**Background**

Builders, window fitters and householders seal joints with compound sold in standard 300 ml (10 oz) cartridges. They need a hand-squeezed caulking gun that pushes the compound out steadily and stops it when the bead is finished. It is used outdoors, in gloves, among dust, rain and smeared sealant.

**Goals**

- Empty a cartridge, 180 mm of piston travel, in no more than 25 full squeezes.
- Give at least 600 N on the piston throughout the squeeze, from a 200 N pull at the middle of the fingers.
- Take the pressure off with one movement of the free hand, without a tool.
- Open again by itself after each squeeze; an empty squeeze takes under 20 N.
- Change cartridges without taking anything off the gun.
- Pierce the cartridge's inner seal, up to 65 mm down a nozzle cut to a 4 mm opening.

**Constraints**

- Cartridge: body 47 to 50 mm across and up to 215 mm long, bore 46 mm, nozzle base 16 mm. The piston may lie flush with the rear end.
- The gun carries the 200 N squeeze without slipping or taking a lasting bend.
- Hand: open span at most 95 mm at the middle of the fingers; at least 10 mm between the finger faces and the grip's edges when closed.
- Mass: at most 450 g.
- Life: 500 cartridges, without rust that hinders use.
- Volume: 200,000 a year.

The maker is a general hand-tool firm with moulding, machining, presswork, die casting, welding, heat treatment, wire and bar work, plating and painting, in house or at regular suppliers.

# The design

## What the cartridge and the hand ask for

The piston area is π/4 × 46² = 1,662 mm², so 600 N makes 0.36 MPa. Emptying 180 mm in 25 squeezes needs at least 7.2 mm a squeeze. The hand allows a lever of about 70 mm and a swing of about 45°.

The thrust also pulls the gun apart: the cartridge pushes the front away while the mechanism pushes the handle back.

## Holding a cartridge that must drop in

| Frame | At the brief's limits | Verdict |
|---|---|---|
| Closed tube, 0.8 mm wall | About 230 g for 226 mm; an end must come off to load | Loses on mass and loading |
| Single strap below, 25 × 3 mm | 1,000 N acts 27 mm off its centre: 27 N·m / 37.5 mm³ = 720 MPa | Bends |
| Half-round cradle, 0.8 mm | About 110 g; about 95 MPa at its edges | Chosen |

The cradle's bore is 50.8 mm. With the disc fully back, 223.6 mm is free in front of it, which leaves 8.6 mm to tilt in a 215 mm cartridge. The front cap has a 28 mm slot, open at the top, for the nozzle. Its rim is cut back so that the cartridge can drop in.

## Feeding and letting go

| Drive | Effect | Verdict |
|---|---|---|
| Screw | With a 4 mm lead, 45 turns to empty a cartridge | Not a squeeze |
| Smooth rod gripped by a tilting plate | At a friction of 0.15, 1,160 N needs 3.9 kN on each gripping edge; smeared sealant changes the grip | Fine feed, but depends on a clean rod |
| Notched rod with two pawls | Positive grip; feeds in steps of 4.3 mm, or 7.1 ml | Chosen |

The notches are on one side only. Half a turn brings the round side over the pawls and pushes both out, so the rod is its own release. Its rear end is bent away from the teeth: up while feeding, clear of the hand, and down when free.

## Lever, stroke and teeth

The four finger hollows centre 71 mm from the trigger's pivot; the drive pawl's pin is 15.5 mm from it. Over 45° the pawl's edge moves 12.2 mm and feeds two teeth, 8.6 mm. Of the other 3.6 mm, the pawls use 1.6 mm to swing into their notches, which leaves 1.0 mm to spare at each. A 30° swing would move the edge only 8.6 mm, with nothing left for dropping in, and so feed one tooth.

The pawl moves 17.6 mm per radian at the start and 12.2 at the end. Thrust before friction is therefore 200 × 70.75 / 17.6 = 800 N, rising to 1,160 N. I estimate 700 to 990 N after friction, still to be measured. The rod is worked out at 1,160 N and the cradle at 1,000 N.

The holding pawl turns on the handle and keeps the rod forward while the trigger opens.

## The rod is the tight spot

At the end of the stroke the pawl leans 26°, so it also lifts the rod with 1,160 × tan 26° = 570 N. This acts about 20 mm from the front guide and 33 mm from the rear one, which makes 7.2 N·m. The thrust itself enters the notch about 2 mm below the axis and adds some 1.5 N·m. The notched 7 mm section has a modulus of 22.6 mm³ and an area of 32 mm², so its round side sees about 8,700 / 22.6 − 1,160 / 32 = 350 MPa and its notch floors 8,700 / 27.3 + 1,160 / 32 = 355 MPa, against 355 MPa for its steel. With the same notches, a 6 mm rod has 12.9 mm³ and would see 560 MPa from the lift alone.

Both guides are short collars with 7.5 mm bores, turned up from the sheet of the cup and the handle.

## Pieces for 200,000 a year

This volume carries dies and automatic machines for every piece.

| Piece | Material | Process, and what it asks |
|---|---|---|
| Handle | S355 sheet, 1.2 mm | Pressed channel, collar turned up, rivet holes pierced in line; powder coat |
| Rear cup | S355, 1.4 mm | Drawn and restruck, to leave a flat for the handle's welds; powder coat |
| Cradle | S355, 0.8 mm | Pressed; less than a half circle, shallow ribs; powder coat |
| Front cap | S355, 1.6 mm | Drawn whole, then slotted and trimmed; powder coat |
| Trigger | S355, 1.2 mm | Pressed channel with gentle hollows; zinc |
| Two pawls | C45, 1.4 mm | Stamped, folded with wider bends, hardened, edge ground; zinc, then baked |
| Pawl pin, three rivets | C10C | Cold headed, hollow at one end to roll over; zinc |
| Three torsion springs | Spring steel | Coiled and stress relieved; loaded to wind tighter |
| Rod | S355 bar, 7 mm | Bent; notches and tenon broached across in one stroke; nickel |
| Thrust disc | S355, 2 mm | Blanked, dished and pierced; zinc |
| Puncture wire | S235, 2 mm | Wire formed; zinc |

There are no catalogue parts. Rivets, pin and springs are made to drawing.

## Putting it together around a captive rod

1. Projection weld the handle to the rear cup, on a mandrel through both collars. Spot weld the cradle into the cup and the cap onto the cradle, then powder coat.
2. Rivet the puncture wire under the cap.
3. Fit the holding pawl with its spring, and set its rivet.
4. Pin the drive pawl and its spring into the trigger. Add the trigger spring, put the trigger into the handle and set the large rivet.
5. Press the drive pawl down through the handle's open top and feed the rod in from behind.
6. Rivet the disc on last. It then keeps the rod in the gun.

## Check against the brief

| Target | Verdict |
|---|---|
| Cartridge fit and loading | Met: 50.8 mm bore for 50, 223.6 mm free length for 215, 28 mm slot for 16 |
| 180 mm of piston travel | Met: the teeth drive the disc to about 2 mm from the cap |
| 25 squeezes | To be tested: 180 / 8.6 = 21, but flexing near 900 N may cut the feed to one tooth, or 42 squeezes; the flex has to be worked out against the 1.0 mm to spare |
| 600 N throughout | To be tested: 800 N at the weakest point before friction, about 700 N estimated after |
| Carries a 200 N squeeze | To be tested: the rod has no margin and must go to a stronger steel; the ribs' ends at the cradle's edges may yield slightly at first loading, and must run out below them. Cup, cap, handle, trigger, pawls, pins and welds have still to be worked out |
| One-movement release | Half a turn, but not shown under full thrust: 1.6 N·m / 37 mm = 43 N at the bent end, plus the disc's drag on the piston, yet to be worked out |
| Opens itself, under 20 N | Met: the spring asks about 340 N·mm/rad × 1.13 rad / 71 mm = 5 N at the end; open, 340 × 0.35 / 71 = 1.7 N still pushes it back |
| Span 95 mm, clearance 10 mm | Met: 82 mm open; closed, at least 11 mm at the hollows' centres and 10.5 mm at the first one's upper edge |
| Seal 65 mm down | Met: 73 mm of straight 2 mm wire |
| 450 g | Missed: about 535 g estimated; the sheet is sized for thrust. Before release, the welded frame, about 330 g of this, must change to aluminium sheet: half as thick again, it weighs 330 × 1.5 × 2.7 / 7.85 = 170 g and brings the gun to about 375 g. Its sheet, welds and rod collars have to be worked out at full thrust, and the added flexing may cost the second tooth. The model still has the steel frame |
| 500 cartridges, no harmful rust | To be tested, with sealant and grit in the notches; the springs are only blackened and must become stainless |
| 200,000 a year | Met by the processes chosen |

These weak spots stay open:

- Release under full thrust is stiff, at an estimated 1.6 N·m before friction. If the drag proves too much, the disc must turn freely on the rod.
- Rod, pin and rivets are soft and run dry, so they will wear. They need grease and harder steel.
- The trigger has some side play; thicker ends on the pawl pin must take it up.
- Only its rivet's friction holds the puncture wire, and it will loosen as the coating wears. A spring washer must keep it tight.

design.py (build123d, millimetres) builds the pieces and their assembly, and ends with product, the parts list, where each made piece names the folder of its shop programs. Its other words: bodies: what moves as one, the first standing still; joins: how the copies of a body hold; joints: a tree, each at 0 in the pose drawn; holds_by: the pair that keeps a setting, or hand, or load; stops: copies that meet at the end of a range; followers: pushed along until they touch; springs: their two ends; order: each copy with the way it comes from, and how far; show: about six seconds of the product at work; stands: false if it is held, hung or bolted down; yearly: how many are made in a year; spec: the ratings, loads, sizes and flows of such a product.

FILE: design.py
"""Ratchet-rod cradle caulking gun for 10 oz (300 ml) cartridges.

x runs along the rod from the back of the rear cup; heights are taken from the rod's axis.
"""
from math import asin, atan2, cos, degrees, hypot, radians, sin, sqrt, tan

from build123d import *


# Rear cup, cradle and front cap; a corner is (x, y) or (x, y, radius)
HANDLE_T, CUP_T, CRADLE_T, CAP_T = 1.2, 1.4, 0.8, 1.6
CRADLE_R = 26.2  # bore 50.8 for the standard 10 oz cartridge
CUP_R, CUP_DEPTH, CUP_CORNER = CRADLE_R + CUP_T, 15, 2.8
# The rod runs in a short collar in the cup and another in the handle's back, each turned up from a pierced hole
GUIDE_D, COLLAR_L, COLLAR_R = 7.5, 2.8, 0.3
CUP_FACE = [(GUIDE_D / 2, COLLAR_L), (GUIDE_D / 2, 0, COLLAR_R + CUP_T), (CUP_R, 0, CUP_CORNER), (CUP_R, CUP_DEPTH)]
JIG_HOLE_D, JIG_Y, JIG_Z = 5, 16.2, 10.5
DIMPLE_Y, DIMPLE_R, DIMPLE_DEPTH = 20.5, 3, 0.2
CRADLE_FROM, CRADLE_TO, CRADLE_EDGE = 3, 229, -1.8
RIB_X, RIB_PITCH, RIB_COUNT, RIB_R, RIB_BLEND = 39, 81, 3, 5, 3
RIB_H, RIB_RISE = 2, 0.6  # the ribs' height at the bottom, and at the edges
CAP_X, CAP_DEPTH, CAP_BEAD, SLOT_W = 233, 13.5, 1.8, 28  # 230 between the walls, to tilt the cartridge in
CAP_R = CRADLE_R + CAP_T
CAP_FACE = [(0, 0), (17.5, 0, 2), (20.5, CAP_BEAD, 3.2), (CAP_R, CAP_BEAD, 4), (CAP_R, -CAP_DEPTH)]
# The rim is cut back to let the cartridge drop in; its inside corner is eased against the thrust
CAP_TRIM = [(-20, 1.5), (-8.8, 1.5, 5.5), (-2.5, 22.5, 2.5), (5, 22.5), (5, 30), (-20, 30)]

# Handle
HANDLE_W, BEND_R = 20.4, 1
BACK_X, BACK_LEAN, BACK_TOP, BACK_BOTTOM = -53.5, 11, 19.5, -140
FLANGE_Y, FLANGE_Z = 25, 24.5
FLANGE = [(HANDLE_W / 2 + BEND_R, FLANGE_Z), (FLANGE_Y, 14, 20), (FLANGE_Y, -14, 20), (HANDLE_W / 2 + BEND_R, -FLANGE_Z)]
# Three weld projections a flange, for nuggets of 4 on the cup's flat, 4.6 or more from the flange's edge
# They stand as pressed, though the welder's flat platens set them down
WELD_Y, WELD_PITCH, WELD_D, WELD_H = 14.3, 16.3, 3.4, 0.5
PIVOT, HOLD_PIVOT = (-41.5, -25.5), (-20.2, -12.5)
PIVOT_D, PIN_D, PLAY, COATED_PLAY = 5, 4, 0.2, 0.3

# Trigger, along its length and toward the fingers from the pivot
TRIGGER_T, TRIGGER_W, TRIGGER_L, TRIGGER_OPEN, SWING = 1.2, 16.4, 116, 36.5, 45
FACE, CROWN_R, CORNER_R, THROAT, HEEL, HEEL_R = 20, 14, 3.5, -4.5, 4.3, 20
HOLLOW_X, HOLLOW_PITCH, HOLLOW_COUNT, HOLLOW_R, HOLLOW_DEPTH, BLEND = 43, 18.5, 4, 36, 0.9, 5
WEB_TOP, ARM, ARM_LEAN = 10, 15.5, 26
# Open, the pin's boss bears on the coated back of the handle; closed, a lug does, with the finger hollows 11 to 20 proud
LUG_UP, LUG_R, COAT = -39.5, 3.5, 0.08

# Pawls, along the web from the pin
PAWL_T, PAWL_R, PAWL_DROP, WEB_FROM, WEB_TO, LOBE = 1.4, 2.1, 1.4, 6.3, 15.5, 4.4
PAWL_L, DRIVE_W, HOLD_W, EDGE_LAND = 20, 13.5, 17.2, 0.3
EAR_FOOT = PAWL_R - PAWL_DROP
EAR = [(WEB_TO, EAR_FOOT), (WEB_TO, 4, 2), (6.5, 9.5, 5), (-LOBE, 3.7, 4), (-LOBE, -LOBE, 4),
       (LOBE, -LOBE, 4), (LOBE, 1.6, 0.8), (WEB_FROM, 1.6, 0.8), (WEB_FROM, EAR_FOOT)]

# Rod and thrust disc
ROD_D, KNEE_X, KNEE_R, KNEE_ANGLE, GRIP_L, ROD_CHAMFER = 7, -78, 9, 70, 39, 0.5
TOOTH_X, TOOTH_PITCH, TOOTH_DEPTH, RAMP = 205.7, 4.3, 1.5, 27
TOOTH_COUNT = 53  # enough to empty the cartridge
SHOULDER_X, TENON_T, TENON_PLAY, PEEN_D, PEEN_H = 225, 4, 0.15, 7.5, 1  # the tenon, between two flats
DISC_T, DISC_R, DISH = 2, 19.5, 3  # enters the piston of the standard 10 oz cartridge
DISC_FACE = [(0, 0), (5, 0, 5), (14.5, DISH, 4), (DISC_R, DISH)]

# Puncture wire
WIRE_D, WIRE_L, EYE_X, EYE_R, EYE_WRAP, EYE_END = 2, 88, 226, 3.1, 270, 0.8
JOGGLE_AT, JOGGLE_R, JOGGLE_ANGLE, WIRE_POINT = 6, 10, 27, 0.6
NOTCH_W = 8  # room in the cradle for the wire's rivet

# Semi-tubular rivets, solid where they are sheared
TRIGGER_RIVET = dict(d=PIVOT_D, grip=HANDLE_W, head=8.5, high=1.6, roll=7, lip=0.9, bore=3.6, deep=0.6)
PAWL_RIVET = dict(d=PIN_D, grip=HANDLE_W, head=7, high=1.3, roll=5.8, lip=0.7, bore=2.8, deep=0.5)
PAWL_PIN = dict(d=PIN_D, grip=TRIGGER_W, head=6, high=0.5, roll=5.4, lip=0.5, bore=2.8, deep=0.3)  # its ends guide the trigger
WIRE_RIVET = dict(d=PIN_D, grip=WIRE_D + CAP_T + 0.15, head=8.5, high=1.3, roll=5.8, lip=0.6, bore=2.8, deep=1)

# Torsion springs: wire, mean coil radius, pitch, whole turns
MAIN_COIL = dict(wire=1.6, r=4.25, pitch=1.7, turns=6)
DRIVE_COIL = dict(wire=0.6, r=2.7, pitch=0.7, turns=7)
HOLD_COIL = dict(DRIVE_COIL, pitch=1.5)  # open wound, so that its long leg passes beside the rod
MAIN_PRELOAD, DRIVE_PRELOAD, HOLD_PRELOAD = 20, 105, 90  # degrees wound up as fitted
# The long legs only lie on their seats: the main spring's on the handle's back, the drive spring's on the main coil, the holding spring's on the cup
MAIN_SEAT, BACK_SEAT, HOLD_SEAT, PAWL_LEG, DRIVE_LEG = (30, 16.8), -70, 15, 8, 18


def polar(r, angle, origin=(0, 0)):
    return origin[0] + r * cos(radians(angle)), origin[1] + r * sin(radians(angle))


def turned(point, angle, origin=(0, 0)):
    return polar(point[1], angle + 90, polar(point[0], angle, origin))


def on_back(up, ahead=0):
    """A point measured along the handle's back from the rod, and ahead of it."""
    return turned((ahead, up), -BACK_LEAN, (BACK_X, 0))


def tangent(centre, point, r):
    """Direction and length of the line to point that has centre at r on its left."""
    dx, dz = point[0] - centre[0], point[1] - centre[1]
    return degrees(atan2(dz, dx) + asin(r / hypot(dx, dz))), sqrt(dx * dx + dz * dz - r * r)


def pawl_angle(pin, height=-ROD_D / 2):
    """How steeply a pawl stands when its edge is at that height."""
    return degrees(asin((height - pin[1]) / hypot(PAWL_L, PAWL_DROP)) + atan2(PAWL_DROP, PAWL_L))


BEND_OUT = BEND_R + HANDLE_T
AXIS_Z = -on_back(BACK_BOTTOM, BEND_OUT)[1]
HANDLE_SIDE = [on_back(BACK_TOP, -1), on_back(BACK_TOP, BEND_OUT), (-11.5, 28.3, 20), (-WELD_H - BEND_OUT, FLANGE_Z), (1, FLANGE_Z),
               (1, -FLANGE_Z), (-WELD_H - BEND_OUT, -FLANGE_Z), (-28, -32, 2), (-60, -129.5, 30), on_back(BACK_BOTTOM, BEND_OUT),
               on_back(BACK_BOTTOM, -1)]
TRIGGER_ANGLE = TRIGGER_OPEN - 90
PIN = polar(ARM, 90 + ARM_LEAN, PIVOT)
PIN_IN_TRIGGER = polar(ARM, 90 + ARM_LEAN - TRIGGER_ANGLE)
BOSS_R = turned((PIN[0] - BACK_X, PIN[1]), BACK_LEAN)[0] - HANDLE_T - COAT
LUG = turned([a - b for a, b in zip(on_back(LUG_UP, HANDLE_T + COAT + LUG_R), PIVOT)], SWING - TRIGGER_ANGLE)
CHEEK = [(WEB_TOP, FACE + 5), (WEB_TOP, FACE - 5.5, 5), polar(BOSS_R, 102, PIN_IN_TRIGGER), PIN_IN_TRIGGER, LUG,
         polar(LUG_R, 0, LUG), (LUG[0] + LUG_R, THROAT, 2), (TRIGGER_L, HEEL, HEEL_R), (TRIGGER_L, FACE + 5)]
DRIVE_ANGLE, HOLD_ANGLE = pawl_angle(PIN), pawl_angle(HOLD_PIVOT)
EYE_Z = -CAP_R - WIRE_D / 2


def pawl_leg(pin, angle):
    """The spring leg that lies under the rear edge of a pawl's web."""
    edge = turned((WEB_FROM, -PAWL_DROP - PAWL_T), angle, pin)
    return tangent(pin, edge, -DRIVE_COIL["r"] - DRIVE_COIL["wire"] / 2)[0], PAWL_LEG


# Each spring's legs as (direction, length): the one that is pressed, then the one that is seated
MAIN_SPRING = dict(MAIN_COIL, first=tangent(PIVOT, turned(MAIN_SEAT, TRIGGER_ANGLE, PIVOT), -MAIN_COIL["r"]),
                   last=tangent(PIVOT, on_back(BACK_SEAT, HANDLE_T + MAIN_COIL["wire"] / 2), MAIN_COIL["r"]))
DRIVE_SPRING = dict(DRIVE_COIL, first=pawl_leg(PIN, DRIVE_ANGLE),
                    last=(tangent(PIN, PIVOT, sum(c["r"] + c["wire"] / 2 for c in (MAIN_COIL, DRIVE_COIL)))[0], DRIVE_LEG))
HOLD_SPRING = dict(HOLD_COIL, first=pawl_leg(HOLD_PIVOT, HOLD_ANGLE),
                   last=tangent(HOLD_PIVOT, (-HOLD_COIL["wire"] / 2, HOLD_SEAT), HOLD_COIL["r"]))


def winding(r, pitch, turns, first, last, **_):
    """A spring's wound angle, and the two tips of its legs."""
    wrap = 360 * turns + (last[0] - first[0] - 180) % 360
    half = pitch * wrap / 720
    return wrap, (*turned((first[1], r), first[0]), -half), (*turned((last[1], -r), last[0]), half)


JIG_HOLES = [(y, z) for y in (-JIG_Y, JIG_Y) for z in (-JIG_Z, JIG_Z)]
WELDS = [(y, k * WELD_PITCH) for y in (-WELD_Y, WELD_Y) for k in (-1, 0, 1)]
DIMPLES = [(y, 0, CUP_T - DIMPLE_DEPTH + DIMPLE_R) for y in (-DIMPLE_Y, DIMPLE_Y)]


def path(corners, close=False):
    radii = [c[2] if len(c) > 2 else 0 for c in corners]
    with BuildLine() as line:
        FilletPolyline([c[:2] for c in corners], radius=radii if close else radii[1:-1], close=close)
    return line.wire()


def plate(corners):
    return Face(path(corners, close=True))


def wall(corners, thickness):
    """The section of a sheet that lies left of the corners (right, if the thickness is negative)."""
    line = path(corners)
    other = line.offset_2d(abs(thickness), side=Side.LEFT if thickness > 0 else Side.RIGHT, closed=False)
    ends = [min((other @ 0, other @ 1), key=lambda p: (p - line @ k).length) for k in (0, 1)]
    return Face(Wire([*line.edges(), *other.edges(), *(Edge.make_line(line @ k, ends[k]) for k in (0, 1))]))


def revolved(section):
    with BuildPart() as body:
        with BuildSketch(Plane.XZ):
            add(section)
        revolve(axis=Axis.Z)
    return body.part


def handle_form(inset, past=0):
    """The room inside the handle's channel and ahead of its flanges, inset from the outside, with the collar's bore and the weld projections."""
    half, face, low, high = HANDLE_W / 2 - inset, inset - WELD_H - HANDLE_T, BACK_BOTTOM - 5 - past, FLANGE_Z + 10 + past
    foot = WELD_D / 2 - (HANDLE_T - inset) * tan(radians(22.5))
    with BuildPart() as bore:
        with Locations(Plane.YZ.offset(BACK_X)):
            Cylinder(GUIDE_D / 2 + inset, 4 * COLLAR_L)
        split(bisect_by=Plane((BACK_X + COLLAR_L, 0, 0)).rotated((0, BACK_LEAN - 90, 0)))
    with BuildPart() as form:
        with BuildSketch(Plane.XZ):
            Polygon(on_back(low, inset), (face, on_back(low)[1]), (face, on_back(high)[1]), on_back(high, inset), align=None)
        extrude(amount=half, both=True)
        fillet(form.faces().sort_by(Axis.X)[0].edges().sort_by(SortBy.LENGTH)[-2:], BEND_OUT - inset)
        with Locations((face, 0, 0)):
            Box(10 + past, 2 * (CUP_R + 5 + past), -2 * low, align=(Align.MIN, Align.CENTER, Align.CENTER))
        fillet(form.edges().filter_by(Axis.Z).filter_by_position(Axis.Y, -HANDLE_W, HANDLE_W), BEND_R + inset)
        with Locations(Plane.YZ.offset(face)), Locations(*WELDS):
            Cone(foot, foot - WELD_H, WELD_H, align=(Align.CENTER, Align.CENTER, Align.MIN), mode=Mode.SUBTRACT)
        add(bore.part, mode=Mode.SUBTRACT)
        fillet(form.faces().sort_by(Axis.X)[0].inner_wires().edges(), COLLAR_R + HANDLE_T - inset)
    return form.part


def make_handle():
    with BuildPart() as handle:
        add(handle_form(0))
        add(handle_form(HANDLE_T, past=1), mode=Mode.SUBTRACT)
        with BuildSketch(Plane.XZ):
            add(plate(HANDLE_SIDE))
        extrude(amount=FLANGE_Y, both=True, mode=Mode.INTERSECT)
        with BuildSketch(Plane.YZ):
            Rectangle(2 * CUP_R, 2 * CUP_R)
            add(plate([*FLANGE, *[(-y, *rest) for y, *rest in FLANGE[::-1]]]), mode=Mode.SUBTRACT)
            with Locations(*JIG_HOLES):
                Circle(JIG_HOLE_D / 2)
        extrude(amount=-WELD_H - BEND_OUT, mode=Mode.SUBTRACT)
        with BuildSketch(Plane.XZ):
            for place, d in ((PIVOT, PIVOT_D), (HOLD_PIVOT, PIN_D)):
                with Locations(place):
                    Circle((d + COATED_PLAY) / 2)
        extrude(amount=HANDLE_W, both=True, mode=Mode.SUBTRACT)
    return handle.part


def make_rear_cup():
    with BuildPart() as cup:
        add(revolved(wall(CUP_FACE, CUP_T)))
        with Locations(*JIG_HOLES):
            Hole(JIG_HOLE_D / 2)
        with Locations(*DIMPLES):
            Sphere(DIMPLE_R, rotation=(90, 0, 0), mode=Mode.SUBTRACT)
    return cup.part


def cradle_form(inset, past=0):
    """The cradle's half-round body with its ribs, inset from the outside."""
    with BuildPart() as form:
        with BuildSketch(Plane.YZ.offset(CRADLE_FROM - past)):
            Circle(CRADLE_R - inset)
        extrude(amount=CRADLE_TO - CRADLE_FROM + 2 * past)
        with Locations(*[(RIB_X + k * RIB_PITCH, 0, RIB_RISE - RIB_H) for k in range(RIB_COUNT)]):
            Torus(CRADLE_R + RIB_RISE - RIB_R, RIB_R - inset, rotation=(0, -90, 0))
        split(bisect_by=Plane.XY.offset(CRADLE_EDGE), keep=Keep.BOTTOM)
        fillet(form.edges().filter_by(GeomType.BSPLINE).filter_by(lambda e: e.length > RIB_R * 4), RIB_BLEND + inset)
    return form.part


def make_cradle():
    with BuildPart() as cradle:
        add(cradle_form(0))
        add(cradle_form(CRADLE_T, past=1), mode=Mode.SUBTRACT)
        with BuildSketch(), Locations((EYE_X + NOTCH_W / 2, 0)):
            SlotCenterToCenter(NOTCH_W, NOTCH_W)
        extrude(amount=-CUP_R, mode=Mode.SUBTRACT)
    return cradle.part


def make_front_cap():
    with BuildPart() as cap:
        add(revolved(wall(CAP_FACE, -CAP_T)))
        with BuildSketch(), Locations((0, CAP_R)):
            SlotCenterToCenter(2 * CAP_R, SLOT_W, rotation=90)
        extrude(amount=CAP_DEPTH, both=True, mode=Mode.SUBTRACT)
        with BuildSketch(Plane.ZY):
            add(plate(CAP_TRIM))
        extrude(amount=2 * CAP_R, both=True, mode=Mode.SUBTRACT)
        with Locations(Plane.XZ.offset(CAP_R)), Locations((0, EYE_X - CAP_X)):
            Hole((PIN_D + COATED_PLAY) / 2, 2 * CAP_T)
    return cap.part


def trigger_form(inset, start=-26, end=TRIGGER_L + 5, foot=-20):
    """The trigger's crowned body with its finger hollows, inset from the outside."""
    half, crown = TRIGGER_W / 2 - inset, CROWN_R - inset
    shoulder = FACE - CROWN_R + sqrt(crown**2 - half**2)
    with BuildPart() as form:
        with BuildSketch(Plane.YZ.offset(start)) as section:
            with BuildLine():
                Polyline((-half, shoulder), (-half, foot), (half, foot), (half, shoulder))
                ThreePointArc((half, shoulder), (0, FACE - inset), (-half, shoulder))
            make_face()
            fillet(section.vertices().group_by(Axis.Y)[-1], CORNER_R - inset)
        extrude(amount=end - start)
        with Locations(*[(HOLLOW_X + k * HOLLOW_PITCH, 0, FACE - HOLLOW_DEPTH + HOLLOW_R) for k in range(HOLLOW_COUNT)]):
            Cylinder(HOLLOW_R + inset, TRIGGER_W, rotation=(90, 0, 0), mode=Mode.SUBTRACT)
        fillet(form.edges().filter_by(GeomType.BSPLINE), BLEND - inset)
    return form.part


def make_trigger():
    with BuildSketch() as head:
        for place, r in ((PIN_IN_TRIGGER, BOSS_R), (LUG, LUG_R)):
            with Locations(place):
                Circle(r)
        make_hull()
    with BuildPart() as trigger:
        add(trigger_form(0))
        add(trigger_form(TRIGGER_T), mode=Mode.SUBTRACT)
        with BuildSketch(Plane.XZ):
            add(plate(CHEEK))
            add(head.sketch)
            Circle((PIVOT_D + PLAY) / 2, mode=Mode.SUBTRACT)
            with Locations(PIN_IN_TRIGGER):
                Circle((PIN_D + PLAY) / 2, mode=Mode.SUBTRACT)
        extrude(amount=TRIGGER_W, both=True, mode=Mode.INTERSECT)
    return trigger.part


def make_pawl(width):
    half, under, corner = width / 2, -PAWL_DROP - PAWL_T, PAWL_R + PAWL_T
    with BuildPart() as pawl:
        with BuildSketch(Plane.YZ.offset(WEB_FROM)):
            add(wall([(-half, EAR_FOOT + 1), (-half, under, corner), (half, under, corner), (half, EAR_FOOT + 1)], PAWL_T))
        extrude(amount=WEB_TO - WEB_FROM)
        with BuildSketch(Plane.XZ.offset(half), Plane.XZ.offset(PAWL_T - half)):
            add(plate(EAR))
            Circle((PIN_D + PLAY) / 2, mode=Mode.SUBTRACT)
        extrude(amount=-PAWL_T)
        with BuildSketch(Plane.XZ):  # the tongue, its edge ground at 45 degrees
            Polygon((WEB_TO, under), (PAWL_L - PAWL_T + EDGE_LAND, under), (PAWL_L, -PAWL_DROP - EDGE_LAND),
                    (PAWL_L, -PAWL_DROP), (WEB_TO, -PAWL_DROP), align=None)
        extrude(amount=half - corner, both=True)
    return pawl.part


def make_drive_pawl():
    return make_pawl(DRIVE_W)


def make_holding_pawl():
    return make_pawl(HOLD_W)


def rod_blank(tenon):
    """The bent and toothed rod, with a tenon of that length."""
    with BuildPart() as rod:
        with BuildLine(Plane.XZ):
            FilletPolyline((SHOULDER_X + tenon, 0), (KNEE_X, 0), polar(GRIP_L, 180 + KNEE_ANGLE, (KNEE_X, 0)), radius=KNEE_R)
        with BuildSketch(Plane.YZ.offset(SHOULDER_X + tenon)):
            Circle(ROD_D / 2)
        sweep()
        chamfer(rod.faces().filter_by(GeomType.PLANE).edges(), ROD_CHAMFER)
        with BuildSketch(Plane.XZ):
            with Locations(*[(TOOTH_X - k * TOOTH_PITCH, ROD_D / 2 - TOOTH_DEPTH) for k in range(TOOTH_COUNT)]):
                Polygon((0, 0), (0, 2), (-2 / tan(radians(RAMP)), 2), align=None)
            with Locations((SHOULDER_X + tenon, 0)), GridLocations(0, TENON_T + ROD_D, 1, 2):
                Rectangle(2 * tenon, ROD_D)
        extrude(amount=ROD_D, both=True, mode=Mode.SUBTRACT)
    return rod.part


def make_rod():
    with BuildPart() as rod:
        add(rod_blank(DISC_T + ROD_CHAMFER))
        with BuildSketch(Plane.YZ.offset(SHOULDER_X + DISC_T)):
            Circle(PEEN_D / 2)
        extrude(amount=PEEN_H)
        fillet(rod.faces().sort_by(Axis.X)[-1].edges(), 0.8 * PEEN_H)
    return rod.part


def make_thrust_disc():
    with BuildPart() as disc:
        add(revolved(wall(DISC_FACE, DISC_T)))
        with BuildSketch():
            Circle((ROD_D + TENON_PLAY) / 2)
            Rectangle(2 * ROD_D, TENON_T + TENON_PLAY, mode=Mode.INTERSECT)
        extrude(amount=DISC_T, mode=Mode.SUBTRACT)
    return disc.part


def make_rivet(d, grip, head, high, roll, lip, bore, deep):
    """As set: the head stands on z = 0, and the hollow end is rolled over at z = -grip."""
    return revolved(plate([(0, high), (head / 2, high, 0.7 * high), (head / 2, 0), (d / 2, 0), (d / 2, -grip),
                           (roll / 2, -grip), (roll / 2, -grip - lip, 0.9 * lip), (bore / 2, -grip - lip, 0.9 * lip),
                           (bore / 2, deep - grip), (0, deep - grip + bore / 4)]))


def make_spring(wire, r, pitch, turns, first, last):
    wrap, start, end = winding(r, pitch, turns, first, last)
    with BuildPart() as spring:
        with BuildLine() as line:
            coil = Helix(pitch, pitch * wrap / 360, r, (0, 0, start[2]), mode=Mode.PRIVATE).rotate(Axis.Z, first[0] + 90)
            Line(start, coil @ 0)
            add(coil)
            Line(coil @ 1, end)
        with BuildSketch(Plane(start, z_dir=coil @ 0 - Vector(start))):
            Circle(wire / 2)
        sweep(path=line.wire(), is_frenet=True)
    return spring.part


def make_puncture_wire():
    run, drop = JOGGLE_R * sin(radians(JOGGLE_ANGLE)), JOGGLE_R * (1 - cos(radians(JOGGLE_ANGLE)))
    with BuildPart() as wire:
        with BuildLine() as line:
            eye = CenterArc((0, 0), EYE_R, 90 - EYE_WRAP, EYE_WRAP)
            Line(eye @ 0, eye @ 0 - (eye % 0) * EYE_END)
            lead = Line((0, EYE_R), (-JOGGLE_AT, EYE_R))
            down = TangentArc(lead @ 1, lead @ 1 - Vector(run, 0, drop), tangent=lead % 1)
            level = TangentArc(down @ 1, down @ 1 - Vector(run, 0, drop), tangent=down % 1)
            Line(level @ 1, (-WIRE_L, EYE_R, -2 * drop))
        with BuildSketch(Plane.YZ.offset(-WIRE_L)), Locations((EYE_R, -2 * drop)):
            Circle(WIRE_D / 2)
        sweep(path=line.wire())
        chamfer(wire.faces().filter_by(GeomType.PLANE).edges(), WIRE_POINT)
    return wire.part


def at(x, z=0, y=0):
    return [x, y, z + AXIS_Z]


def tip(centre, spring, k):
    x, z, y = winding(**spring)[k]
    return at(centre[0] + x, centre[1] + z, -y)

if __name__ == "__main__":
    FORWARD, ACROSS = Plane.YZ.location, Plane.XZ.location
    assembly = Compound(children=[
        Location(at(0)) * make_handle(),  # Handle-1
        Location(at(0)) * FORWARD * make_rear_cup(),  # Rear cup-1
        Location(at(0)) * make_cradle(),  # Cradle-1
        Location(at(CAP_X)) * FORWARD * make_front_cap(),  # Front cap-1
        Location(at(*PIVOT), (0, -TRIGGER_ANGLE, 0)) * make_trigger(),  # Trigger-1
        Location(at(*PIVOT, HANDLE_W / 2), (-90, 0, 0)) * make_rivet(**TRIGGER_RIVET),  # Trigger rivet-1
        Location(at(*PIVOT)) * ACROSS * make_spring(**MAIN_SPRING),  # Trigger spring-1
        Location(at(*PIN), (0, -DRIVE_ANGLE, 0)) * make_drive_pawl(),  # Drive pawl-1
        Location(at(*PIN, TRIGGER_W / 2), (-90, 0, 0)) * make_rivet(**PAWL_PIN),  # Pawl pin-1
        Location(at(*PIN)) * ACROSS * make_spring(**DRIVE_SPRING),  # Drive pawl spring-1
        Location(at(*HOLD_PIVOT), (0, -HOLD_ANGLE, 0)) * make_holding_pawl(),  # Holding pawl-1
        Location(at(*HOLD_PIVOT, HANDLE_W / 2), (-90, 0, 0)) * make_rivet(**PAWL_RIVET),  # Pawl rivet-1
        Location(at(*HOLD_PIVOT)) * ACROSS * make_spring(**HOLD_SPRING),  # Holding pawl spring-1
        Location(at(0)) * make_rod(),  # Rod-1
        Location(at(SHOULDER_X)) * FORWARD * make_thrust_disc(),  # Thrust disc-1
        Location(at(EYE_X, EYE_Z)) * make_puncture_wire(),  # Puncture wire-1
        Location(at(EYE_X, EYE_Z - WIRE_D / 2), (180, 0, 0)) * make_rivet(**WIRE_RIVET),  # Wire rivet-1
    ])

BLUE, ZINC = "#0a8fc8 paint", "zinc steel"
SHEET = BAR = "structural steel S355"
ROD_BACK, ROD_FRONT = COLLAR_L - SHOULDER_X, CAP_X - CAP_T - SHOULDER_X - DISH - DISC_T


def home(pin):
    """How steeply a pawl stands when it is home in a notch."""
    return pawl_angle(pin, TOOTH_DEPTH - ROD_D / 2)


def edge_x(pin):
    return turned((PAWL_L, -PAWL_DROP), home(pin), pin)[0]


def pin_at(angle):
    return polar(ARM, 90 + ARM_LEAN - angle, PIVOT)


def pushed(angle):
    """How far the drive pawl, six teeth behind the holding pawl, has pushed the rod at that trigger angle."""
    return edge_x(pin_at(angle)) - edge_x(HOLD_PIVOT) + 6 * TOOTH_PITCH


# A squeeze moves the drive pawl 12.2 and feeds two teeth; each pawl drops in with 1 to spare, and the rod settles back on the holding pawl.
# The fingers travel 4.5 times as far as the drive pawl (4.0 at the start, 5.8 at the stop): 200 N gives 700 to 990 N after friction.
FEED = 2 * TOOTH_PITCH
PAWL_PLAY = 1  # degrees that the rod's play in its guides adds at each end of a pawl's swing
DRIVE_RANGE = [-PAWL_PLAY, round(SWING + home(pin_at(SWING)) - DRIVE_ANGLE) + PAWL_PLAY]
HOLD_RANGE = [-PAWL_PLAY, round(home(HOLD_PIVOT) - HOLD_ANGLE) + PAWL_PLAY]
START_TOOTH, DROP_IN = 14, 1
HELD = edge_x(HOLD_PIVOT) - TOOTH_X + START_TOOTH * TOOTH_PITCH + DROP_IN


def made(name, material, finish, **more):
    return {name: dict(folder=name.lower().replace(" ", "_"), material=material, finish=finish, **more)}


product = {
    "name": "Ratchet-rod caulking gun",
    "yearly": 200000,
    "stands": False,
    "pieces": {
        **made("Handle", SHEET, BLUE),
        **made("Rear cup", SHEET, BLUE),
        **made("Cradle", SHEET, BLUE),
        **made("Front cap", SHEET, BLUE),
        **made("Trigger", SHEET, ZINC),
        **made("Drive pawl", "steel C45", ZINC),
        **made("Holding pawl", "steel C45", ZINC),
        **made("Pawl pin", "cold-heading steel C10C", ZINC, set=True),
        **made("Trigger rivet", "cold-heading steel C10C", ZINC, set=True),
        **made("Pawl rivet", "cold-heading steel C10C", ZINC, set=True),
        **made("Wire rivet", "cold-heading steel C10C", ZINC, set=True),
        **made("Trigger spring", "spring steel", "blackened steel"),
        **made("Drive pawl spring", "spring steel", "blackened steel"),
        **made("Holding pawl spring", "spring steel", "blackened steel"),
        **made("Rod", BAR, "nickel", set=True),
        **made("Thrust disc", SHEET, ZINC),
        **made("Puncture wire", "mild steel S235", ZINC),
    },
    "bodies": {
        "frame": ["Handle-1", "Rear cup-1", "Cradle-1", "Front cap-1"],
        "trigger": ["Trigger-1", "Pawl pin-1"],
        "drive pawl": ["Drive pawl-1"],
        "holding pawl": ["Holding pawl-1"],
        "rod": ["Rod-1", "Thrust disc-1"],
        "wire": ["Puncture wire-1"],
    },
    "joins": [
        ["Handle-1", "Rear cup-1", "weld"],  # six projection welds in one stroke, between a platen in the cup and one behind each flange
        ["Cradle-1", "Rear cup-1", "weld"],  # six spot welds, the outer two close under the cradle's edges
        ["Front cap-1", "Cradle-1", "weld"],  # six spot welds likewise
        ["Trigger rivet-1", "Handle-1", "stake"],
        ["Pawl rivet-1", "Handle-1", "stake"],
        ["Pawl pin-1", "Trigger-1", "stake"],
        ["Wire rivet-1", "Front cap-1", "stake"],  # set by force, so that it clamps the wire's eye
        ["Rod-1", "Thrust disc-1", "stake"],
    ],
    "joints": [
        {"name": "trigger", "type": "hinge", "on": "frame", "moves": "trigger", "at": at(*PIVOT), "axis": [0, 1, 0], "range": [0, SWING]},
        {"name": "drive pawl", "type": "hinge", "on": "trigger", "moves": "drive pawl", "at": at(*PIN), "axis": [0, -1, 0], "range": DRIVE_RANGE},
        {"name": "holding pawl", "type": "hinge", "on": "frame", "moves": "holding pawl", "at": at(*HOLD_PIVOT), "axis": [0, -1, 0], "range": HOLD_RANGE},
        # Teeth down, the drive pawl feeds the rod and the holding pawl holds it against the cartridge; teeth up, it slides freely.
        {"name": "rod", "type": "turn-slide", "on": "frame", "moves": "rod", "at": at(0), "axis": [1, 0, 0],
         "range": [ROD_BACK, ROD_FRONT], "holds_by": ["Holding pawl-1", "Rod-1"]},
        {"name": "wire", "type": "hinge", "on": "frame", "moves": "wire", "at": at(EYE_X, EYE_Z), "axis": [0, 0, -1],
         "holds_by": ["Wire rivet-1", "Puncture wire-1"]},
    ],
    "stops": [
        {"joint": "trigger", "at": 0, "between": ["Trigger-1", "Handle-1"]},
        {"joint": "trigger", "at": SWING, "between": ["Trigger-1", "Handle-1"]},
        {"joint": "rod.slide", "at": ROD_BACK, "between": ["Thrust disc-1", "Rear cup-1"]},
        {"joint": "rod.slide", "at": ROD_FRONT, "between": ["Thrust disc-1", "Front cap-1"]},
    ],
    "followers": [
        {"joint": "drive pawl", "between": ["Drive pawl-1", "Rod-1"], "toward": 1},
        {"joint": "holding pawl", "between": ["Holding pawl-1", "Rod-1"], "toward": 1},
    ],
    "springs": [
        {"copy": "Trigger spring-1", "from": ["frame", tip(PIVOT, MAIN_SPRING, 2)], "to": ["trigger", tip(PIVOT, MAIN_SPRING, 1)]},
        {"copy": "Drive pawl spring-1", "from": ["trigger", tip(PIN, DRIVE_SPRING, 2)], "to": ["drive pawl", tip(PIN, DRIVE_SPRING, 1)]},
        {"copy": "Holding pawl spring-1", "from": ["frame", tip(HOLD_PIVOT, HOLD_SPRING, 2)], "to": ["holding pawl", tip(HOLD_PIVOT, HOLD_SPRING, 1)]},
    ],
    "spec": {
        "grams": 535,
        "loads": [
            {"joint": "trigger", "newtons": 200},
            {"on": "Front cap-1", "newtons": 900, "way": [1, 0, 0]},
            {"on": "Thrust disc-1", "newtons": 900, "way": [-1, 0, 0]},
        ],
    },
    "order": [
        {"put": ["Rear cup-1"]},
        {"put": ["Handle-1"], "from": [-1, 0, 0], "travel": 20},  # on a mandrel through both collars
        {"put": ["Cradle-1"], "from": [1, 0, 0], "travel": 30},
        {"put": ["Front cap-1"], "from": [1, 0, 0], "travel": 30},  # then the welded frame is powder coated
        {"put": ["Puncture wire-1"], "from": [0, 0, -1], "travel": 20},
        {"put": ["Wire rivet-1"], "from": [0, 0, -1], "travel": 20},
        {"group": "holding pawl", "steps": [
            {"put": ["Holding pawl-1"]},
            {"put": ["Holding pawl spring-1"], "from": [-1, 0, 0], "travel": 45}]},  # its legs clip over the web and keep it wound; a slave pin holds it
        {"put": ["@holding pawl"], "from": [0, 0, 1], "travel": 60},
        {"put": ["Pawl rivet-1"], "from": [0, 1, 0], "travel": 45},  # it pushes the slave pin out
        {"group": "trigger", "steps": [
            {"put": ["Trigger-1"]},
            {"put": ["Drive pawl-1"], "from": [0, 0, 1], "travel": 30},  # the nest's guide pin enters one ear
            {"put": ["Drive pawl spring-1"], "from": [-1, 0, 0], "travel": 50},  # slack, between the ears; the guide pin goes on through it
            {"put": ["Pawl pin-1"], "from": [0, 1, 0], "travel": 25},  # it pushes the guide pin out, and is set in the nest
            {"put": ["Trigger spring-1"], "from": [-1, 0, 0], "travel": 50}]},  # its coil takes up the drive spring's long leg; a slave pin holds it
        {"put": ["@trigger"], "path": [[0, 0, -45], [70, 0, -30]]},
        {"put": ["Trigger rivet-1"], "from": [0, 1, 0], "travel": 45},  # it pushes the slave pin out
        {"put": ["Thrust disc-1"], "path": [[-20, 0, 0], [0, 0, 60]]},
        {"put": ["Rod-1"], "from": [-1, 0, 0], "travel": 310},  # the drive pawl is held down through the handle's open top
    ],
    "show": [
        {"move": {"rod.slide": HELD, "wire": 180}, "seconds": 1},
        {"move": {"rod.turn": 180, "wire": 0}, "seconds": 0.8},
        *[step for held in (HELD, HELD + FEED, HELD + 2 * FEED) for step in (
            *({"move": {"trigger": a, "rod.slide": held + pushed(a)}, "seconds": 0.2, "steady": True} for a in (7, 20, 33, SWING)),
            {"move": {"trigger": 0, "rod.slide": held + FEED}, "seconds": 0.5})],
        {"move": {"rod.turn": 0}, "seconds": 0.6},
    ],
}
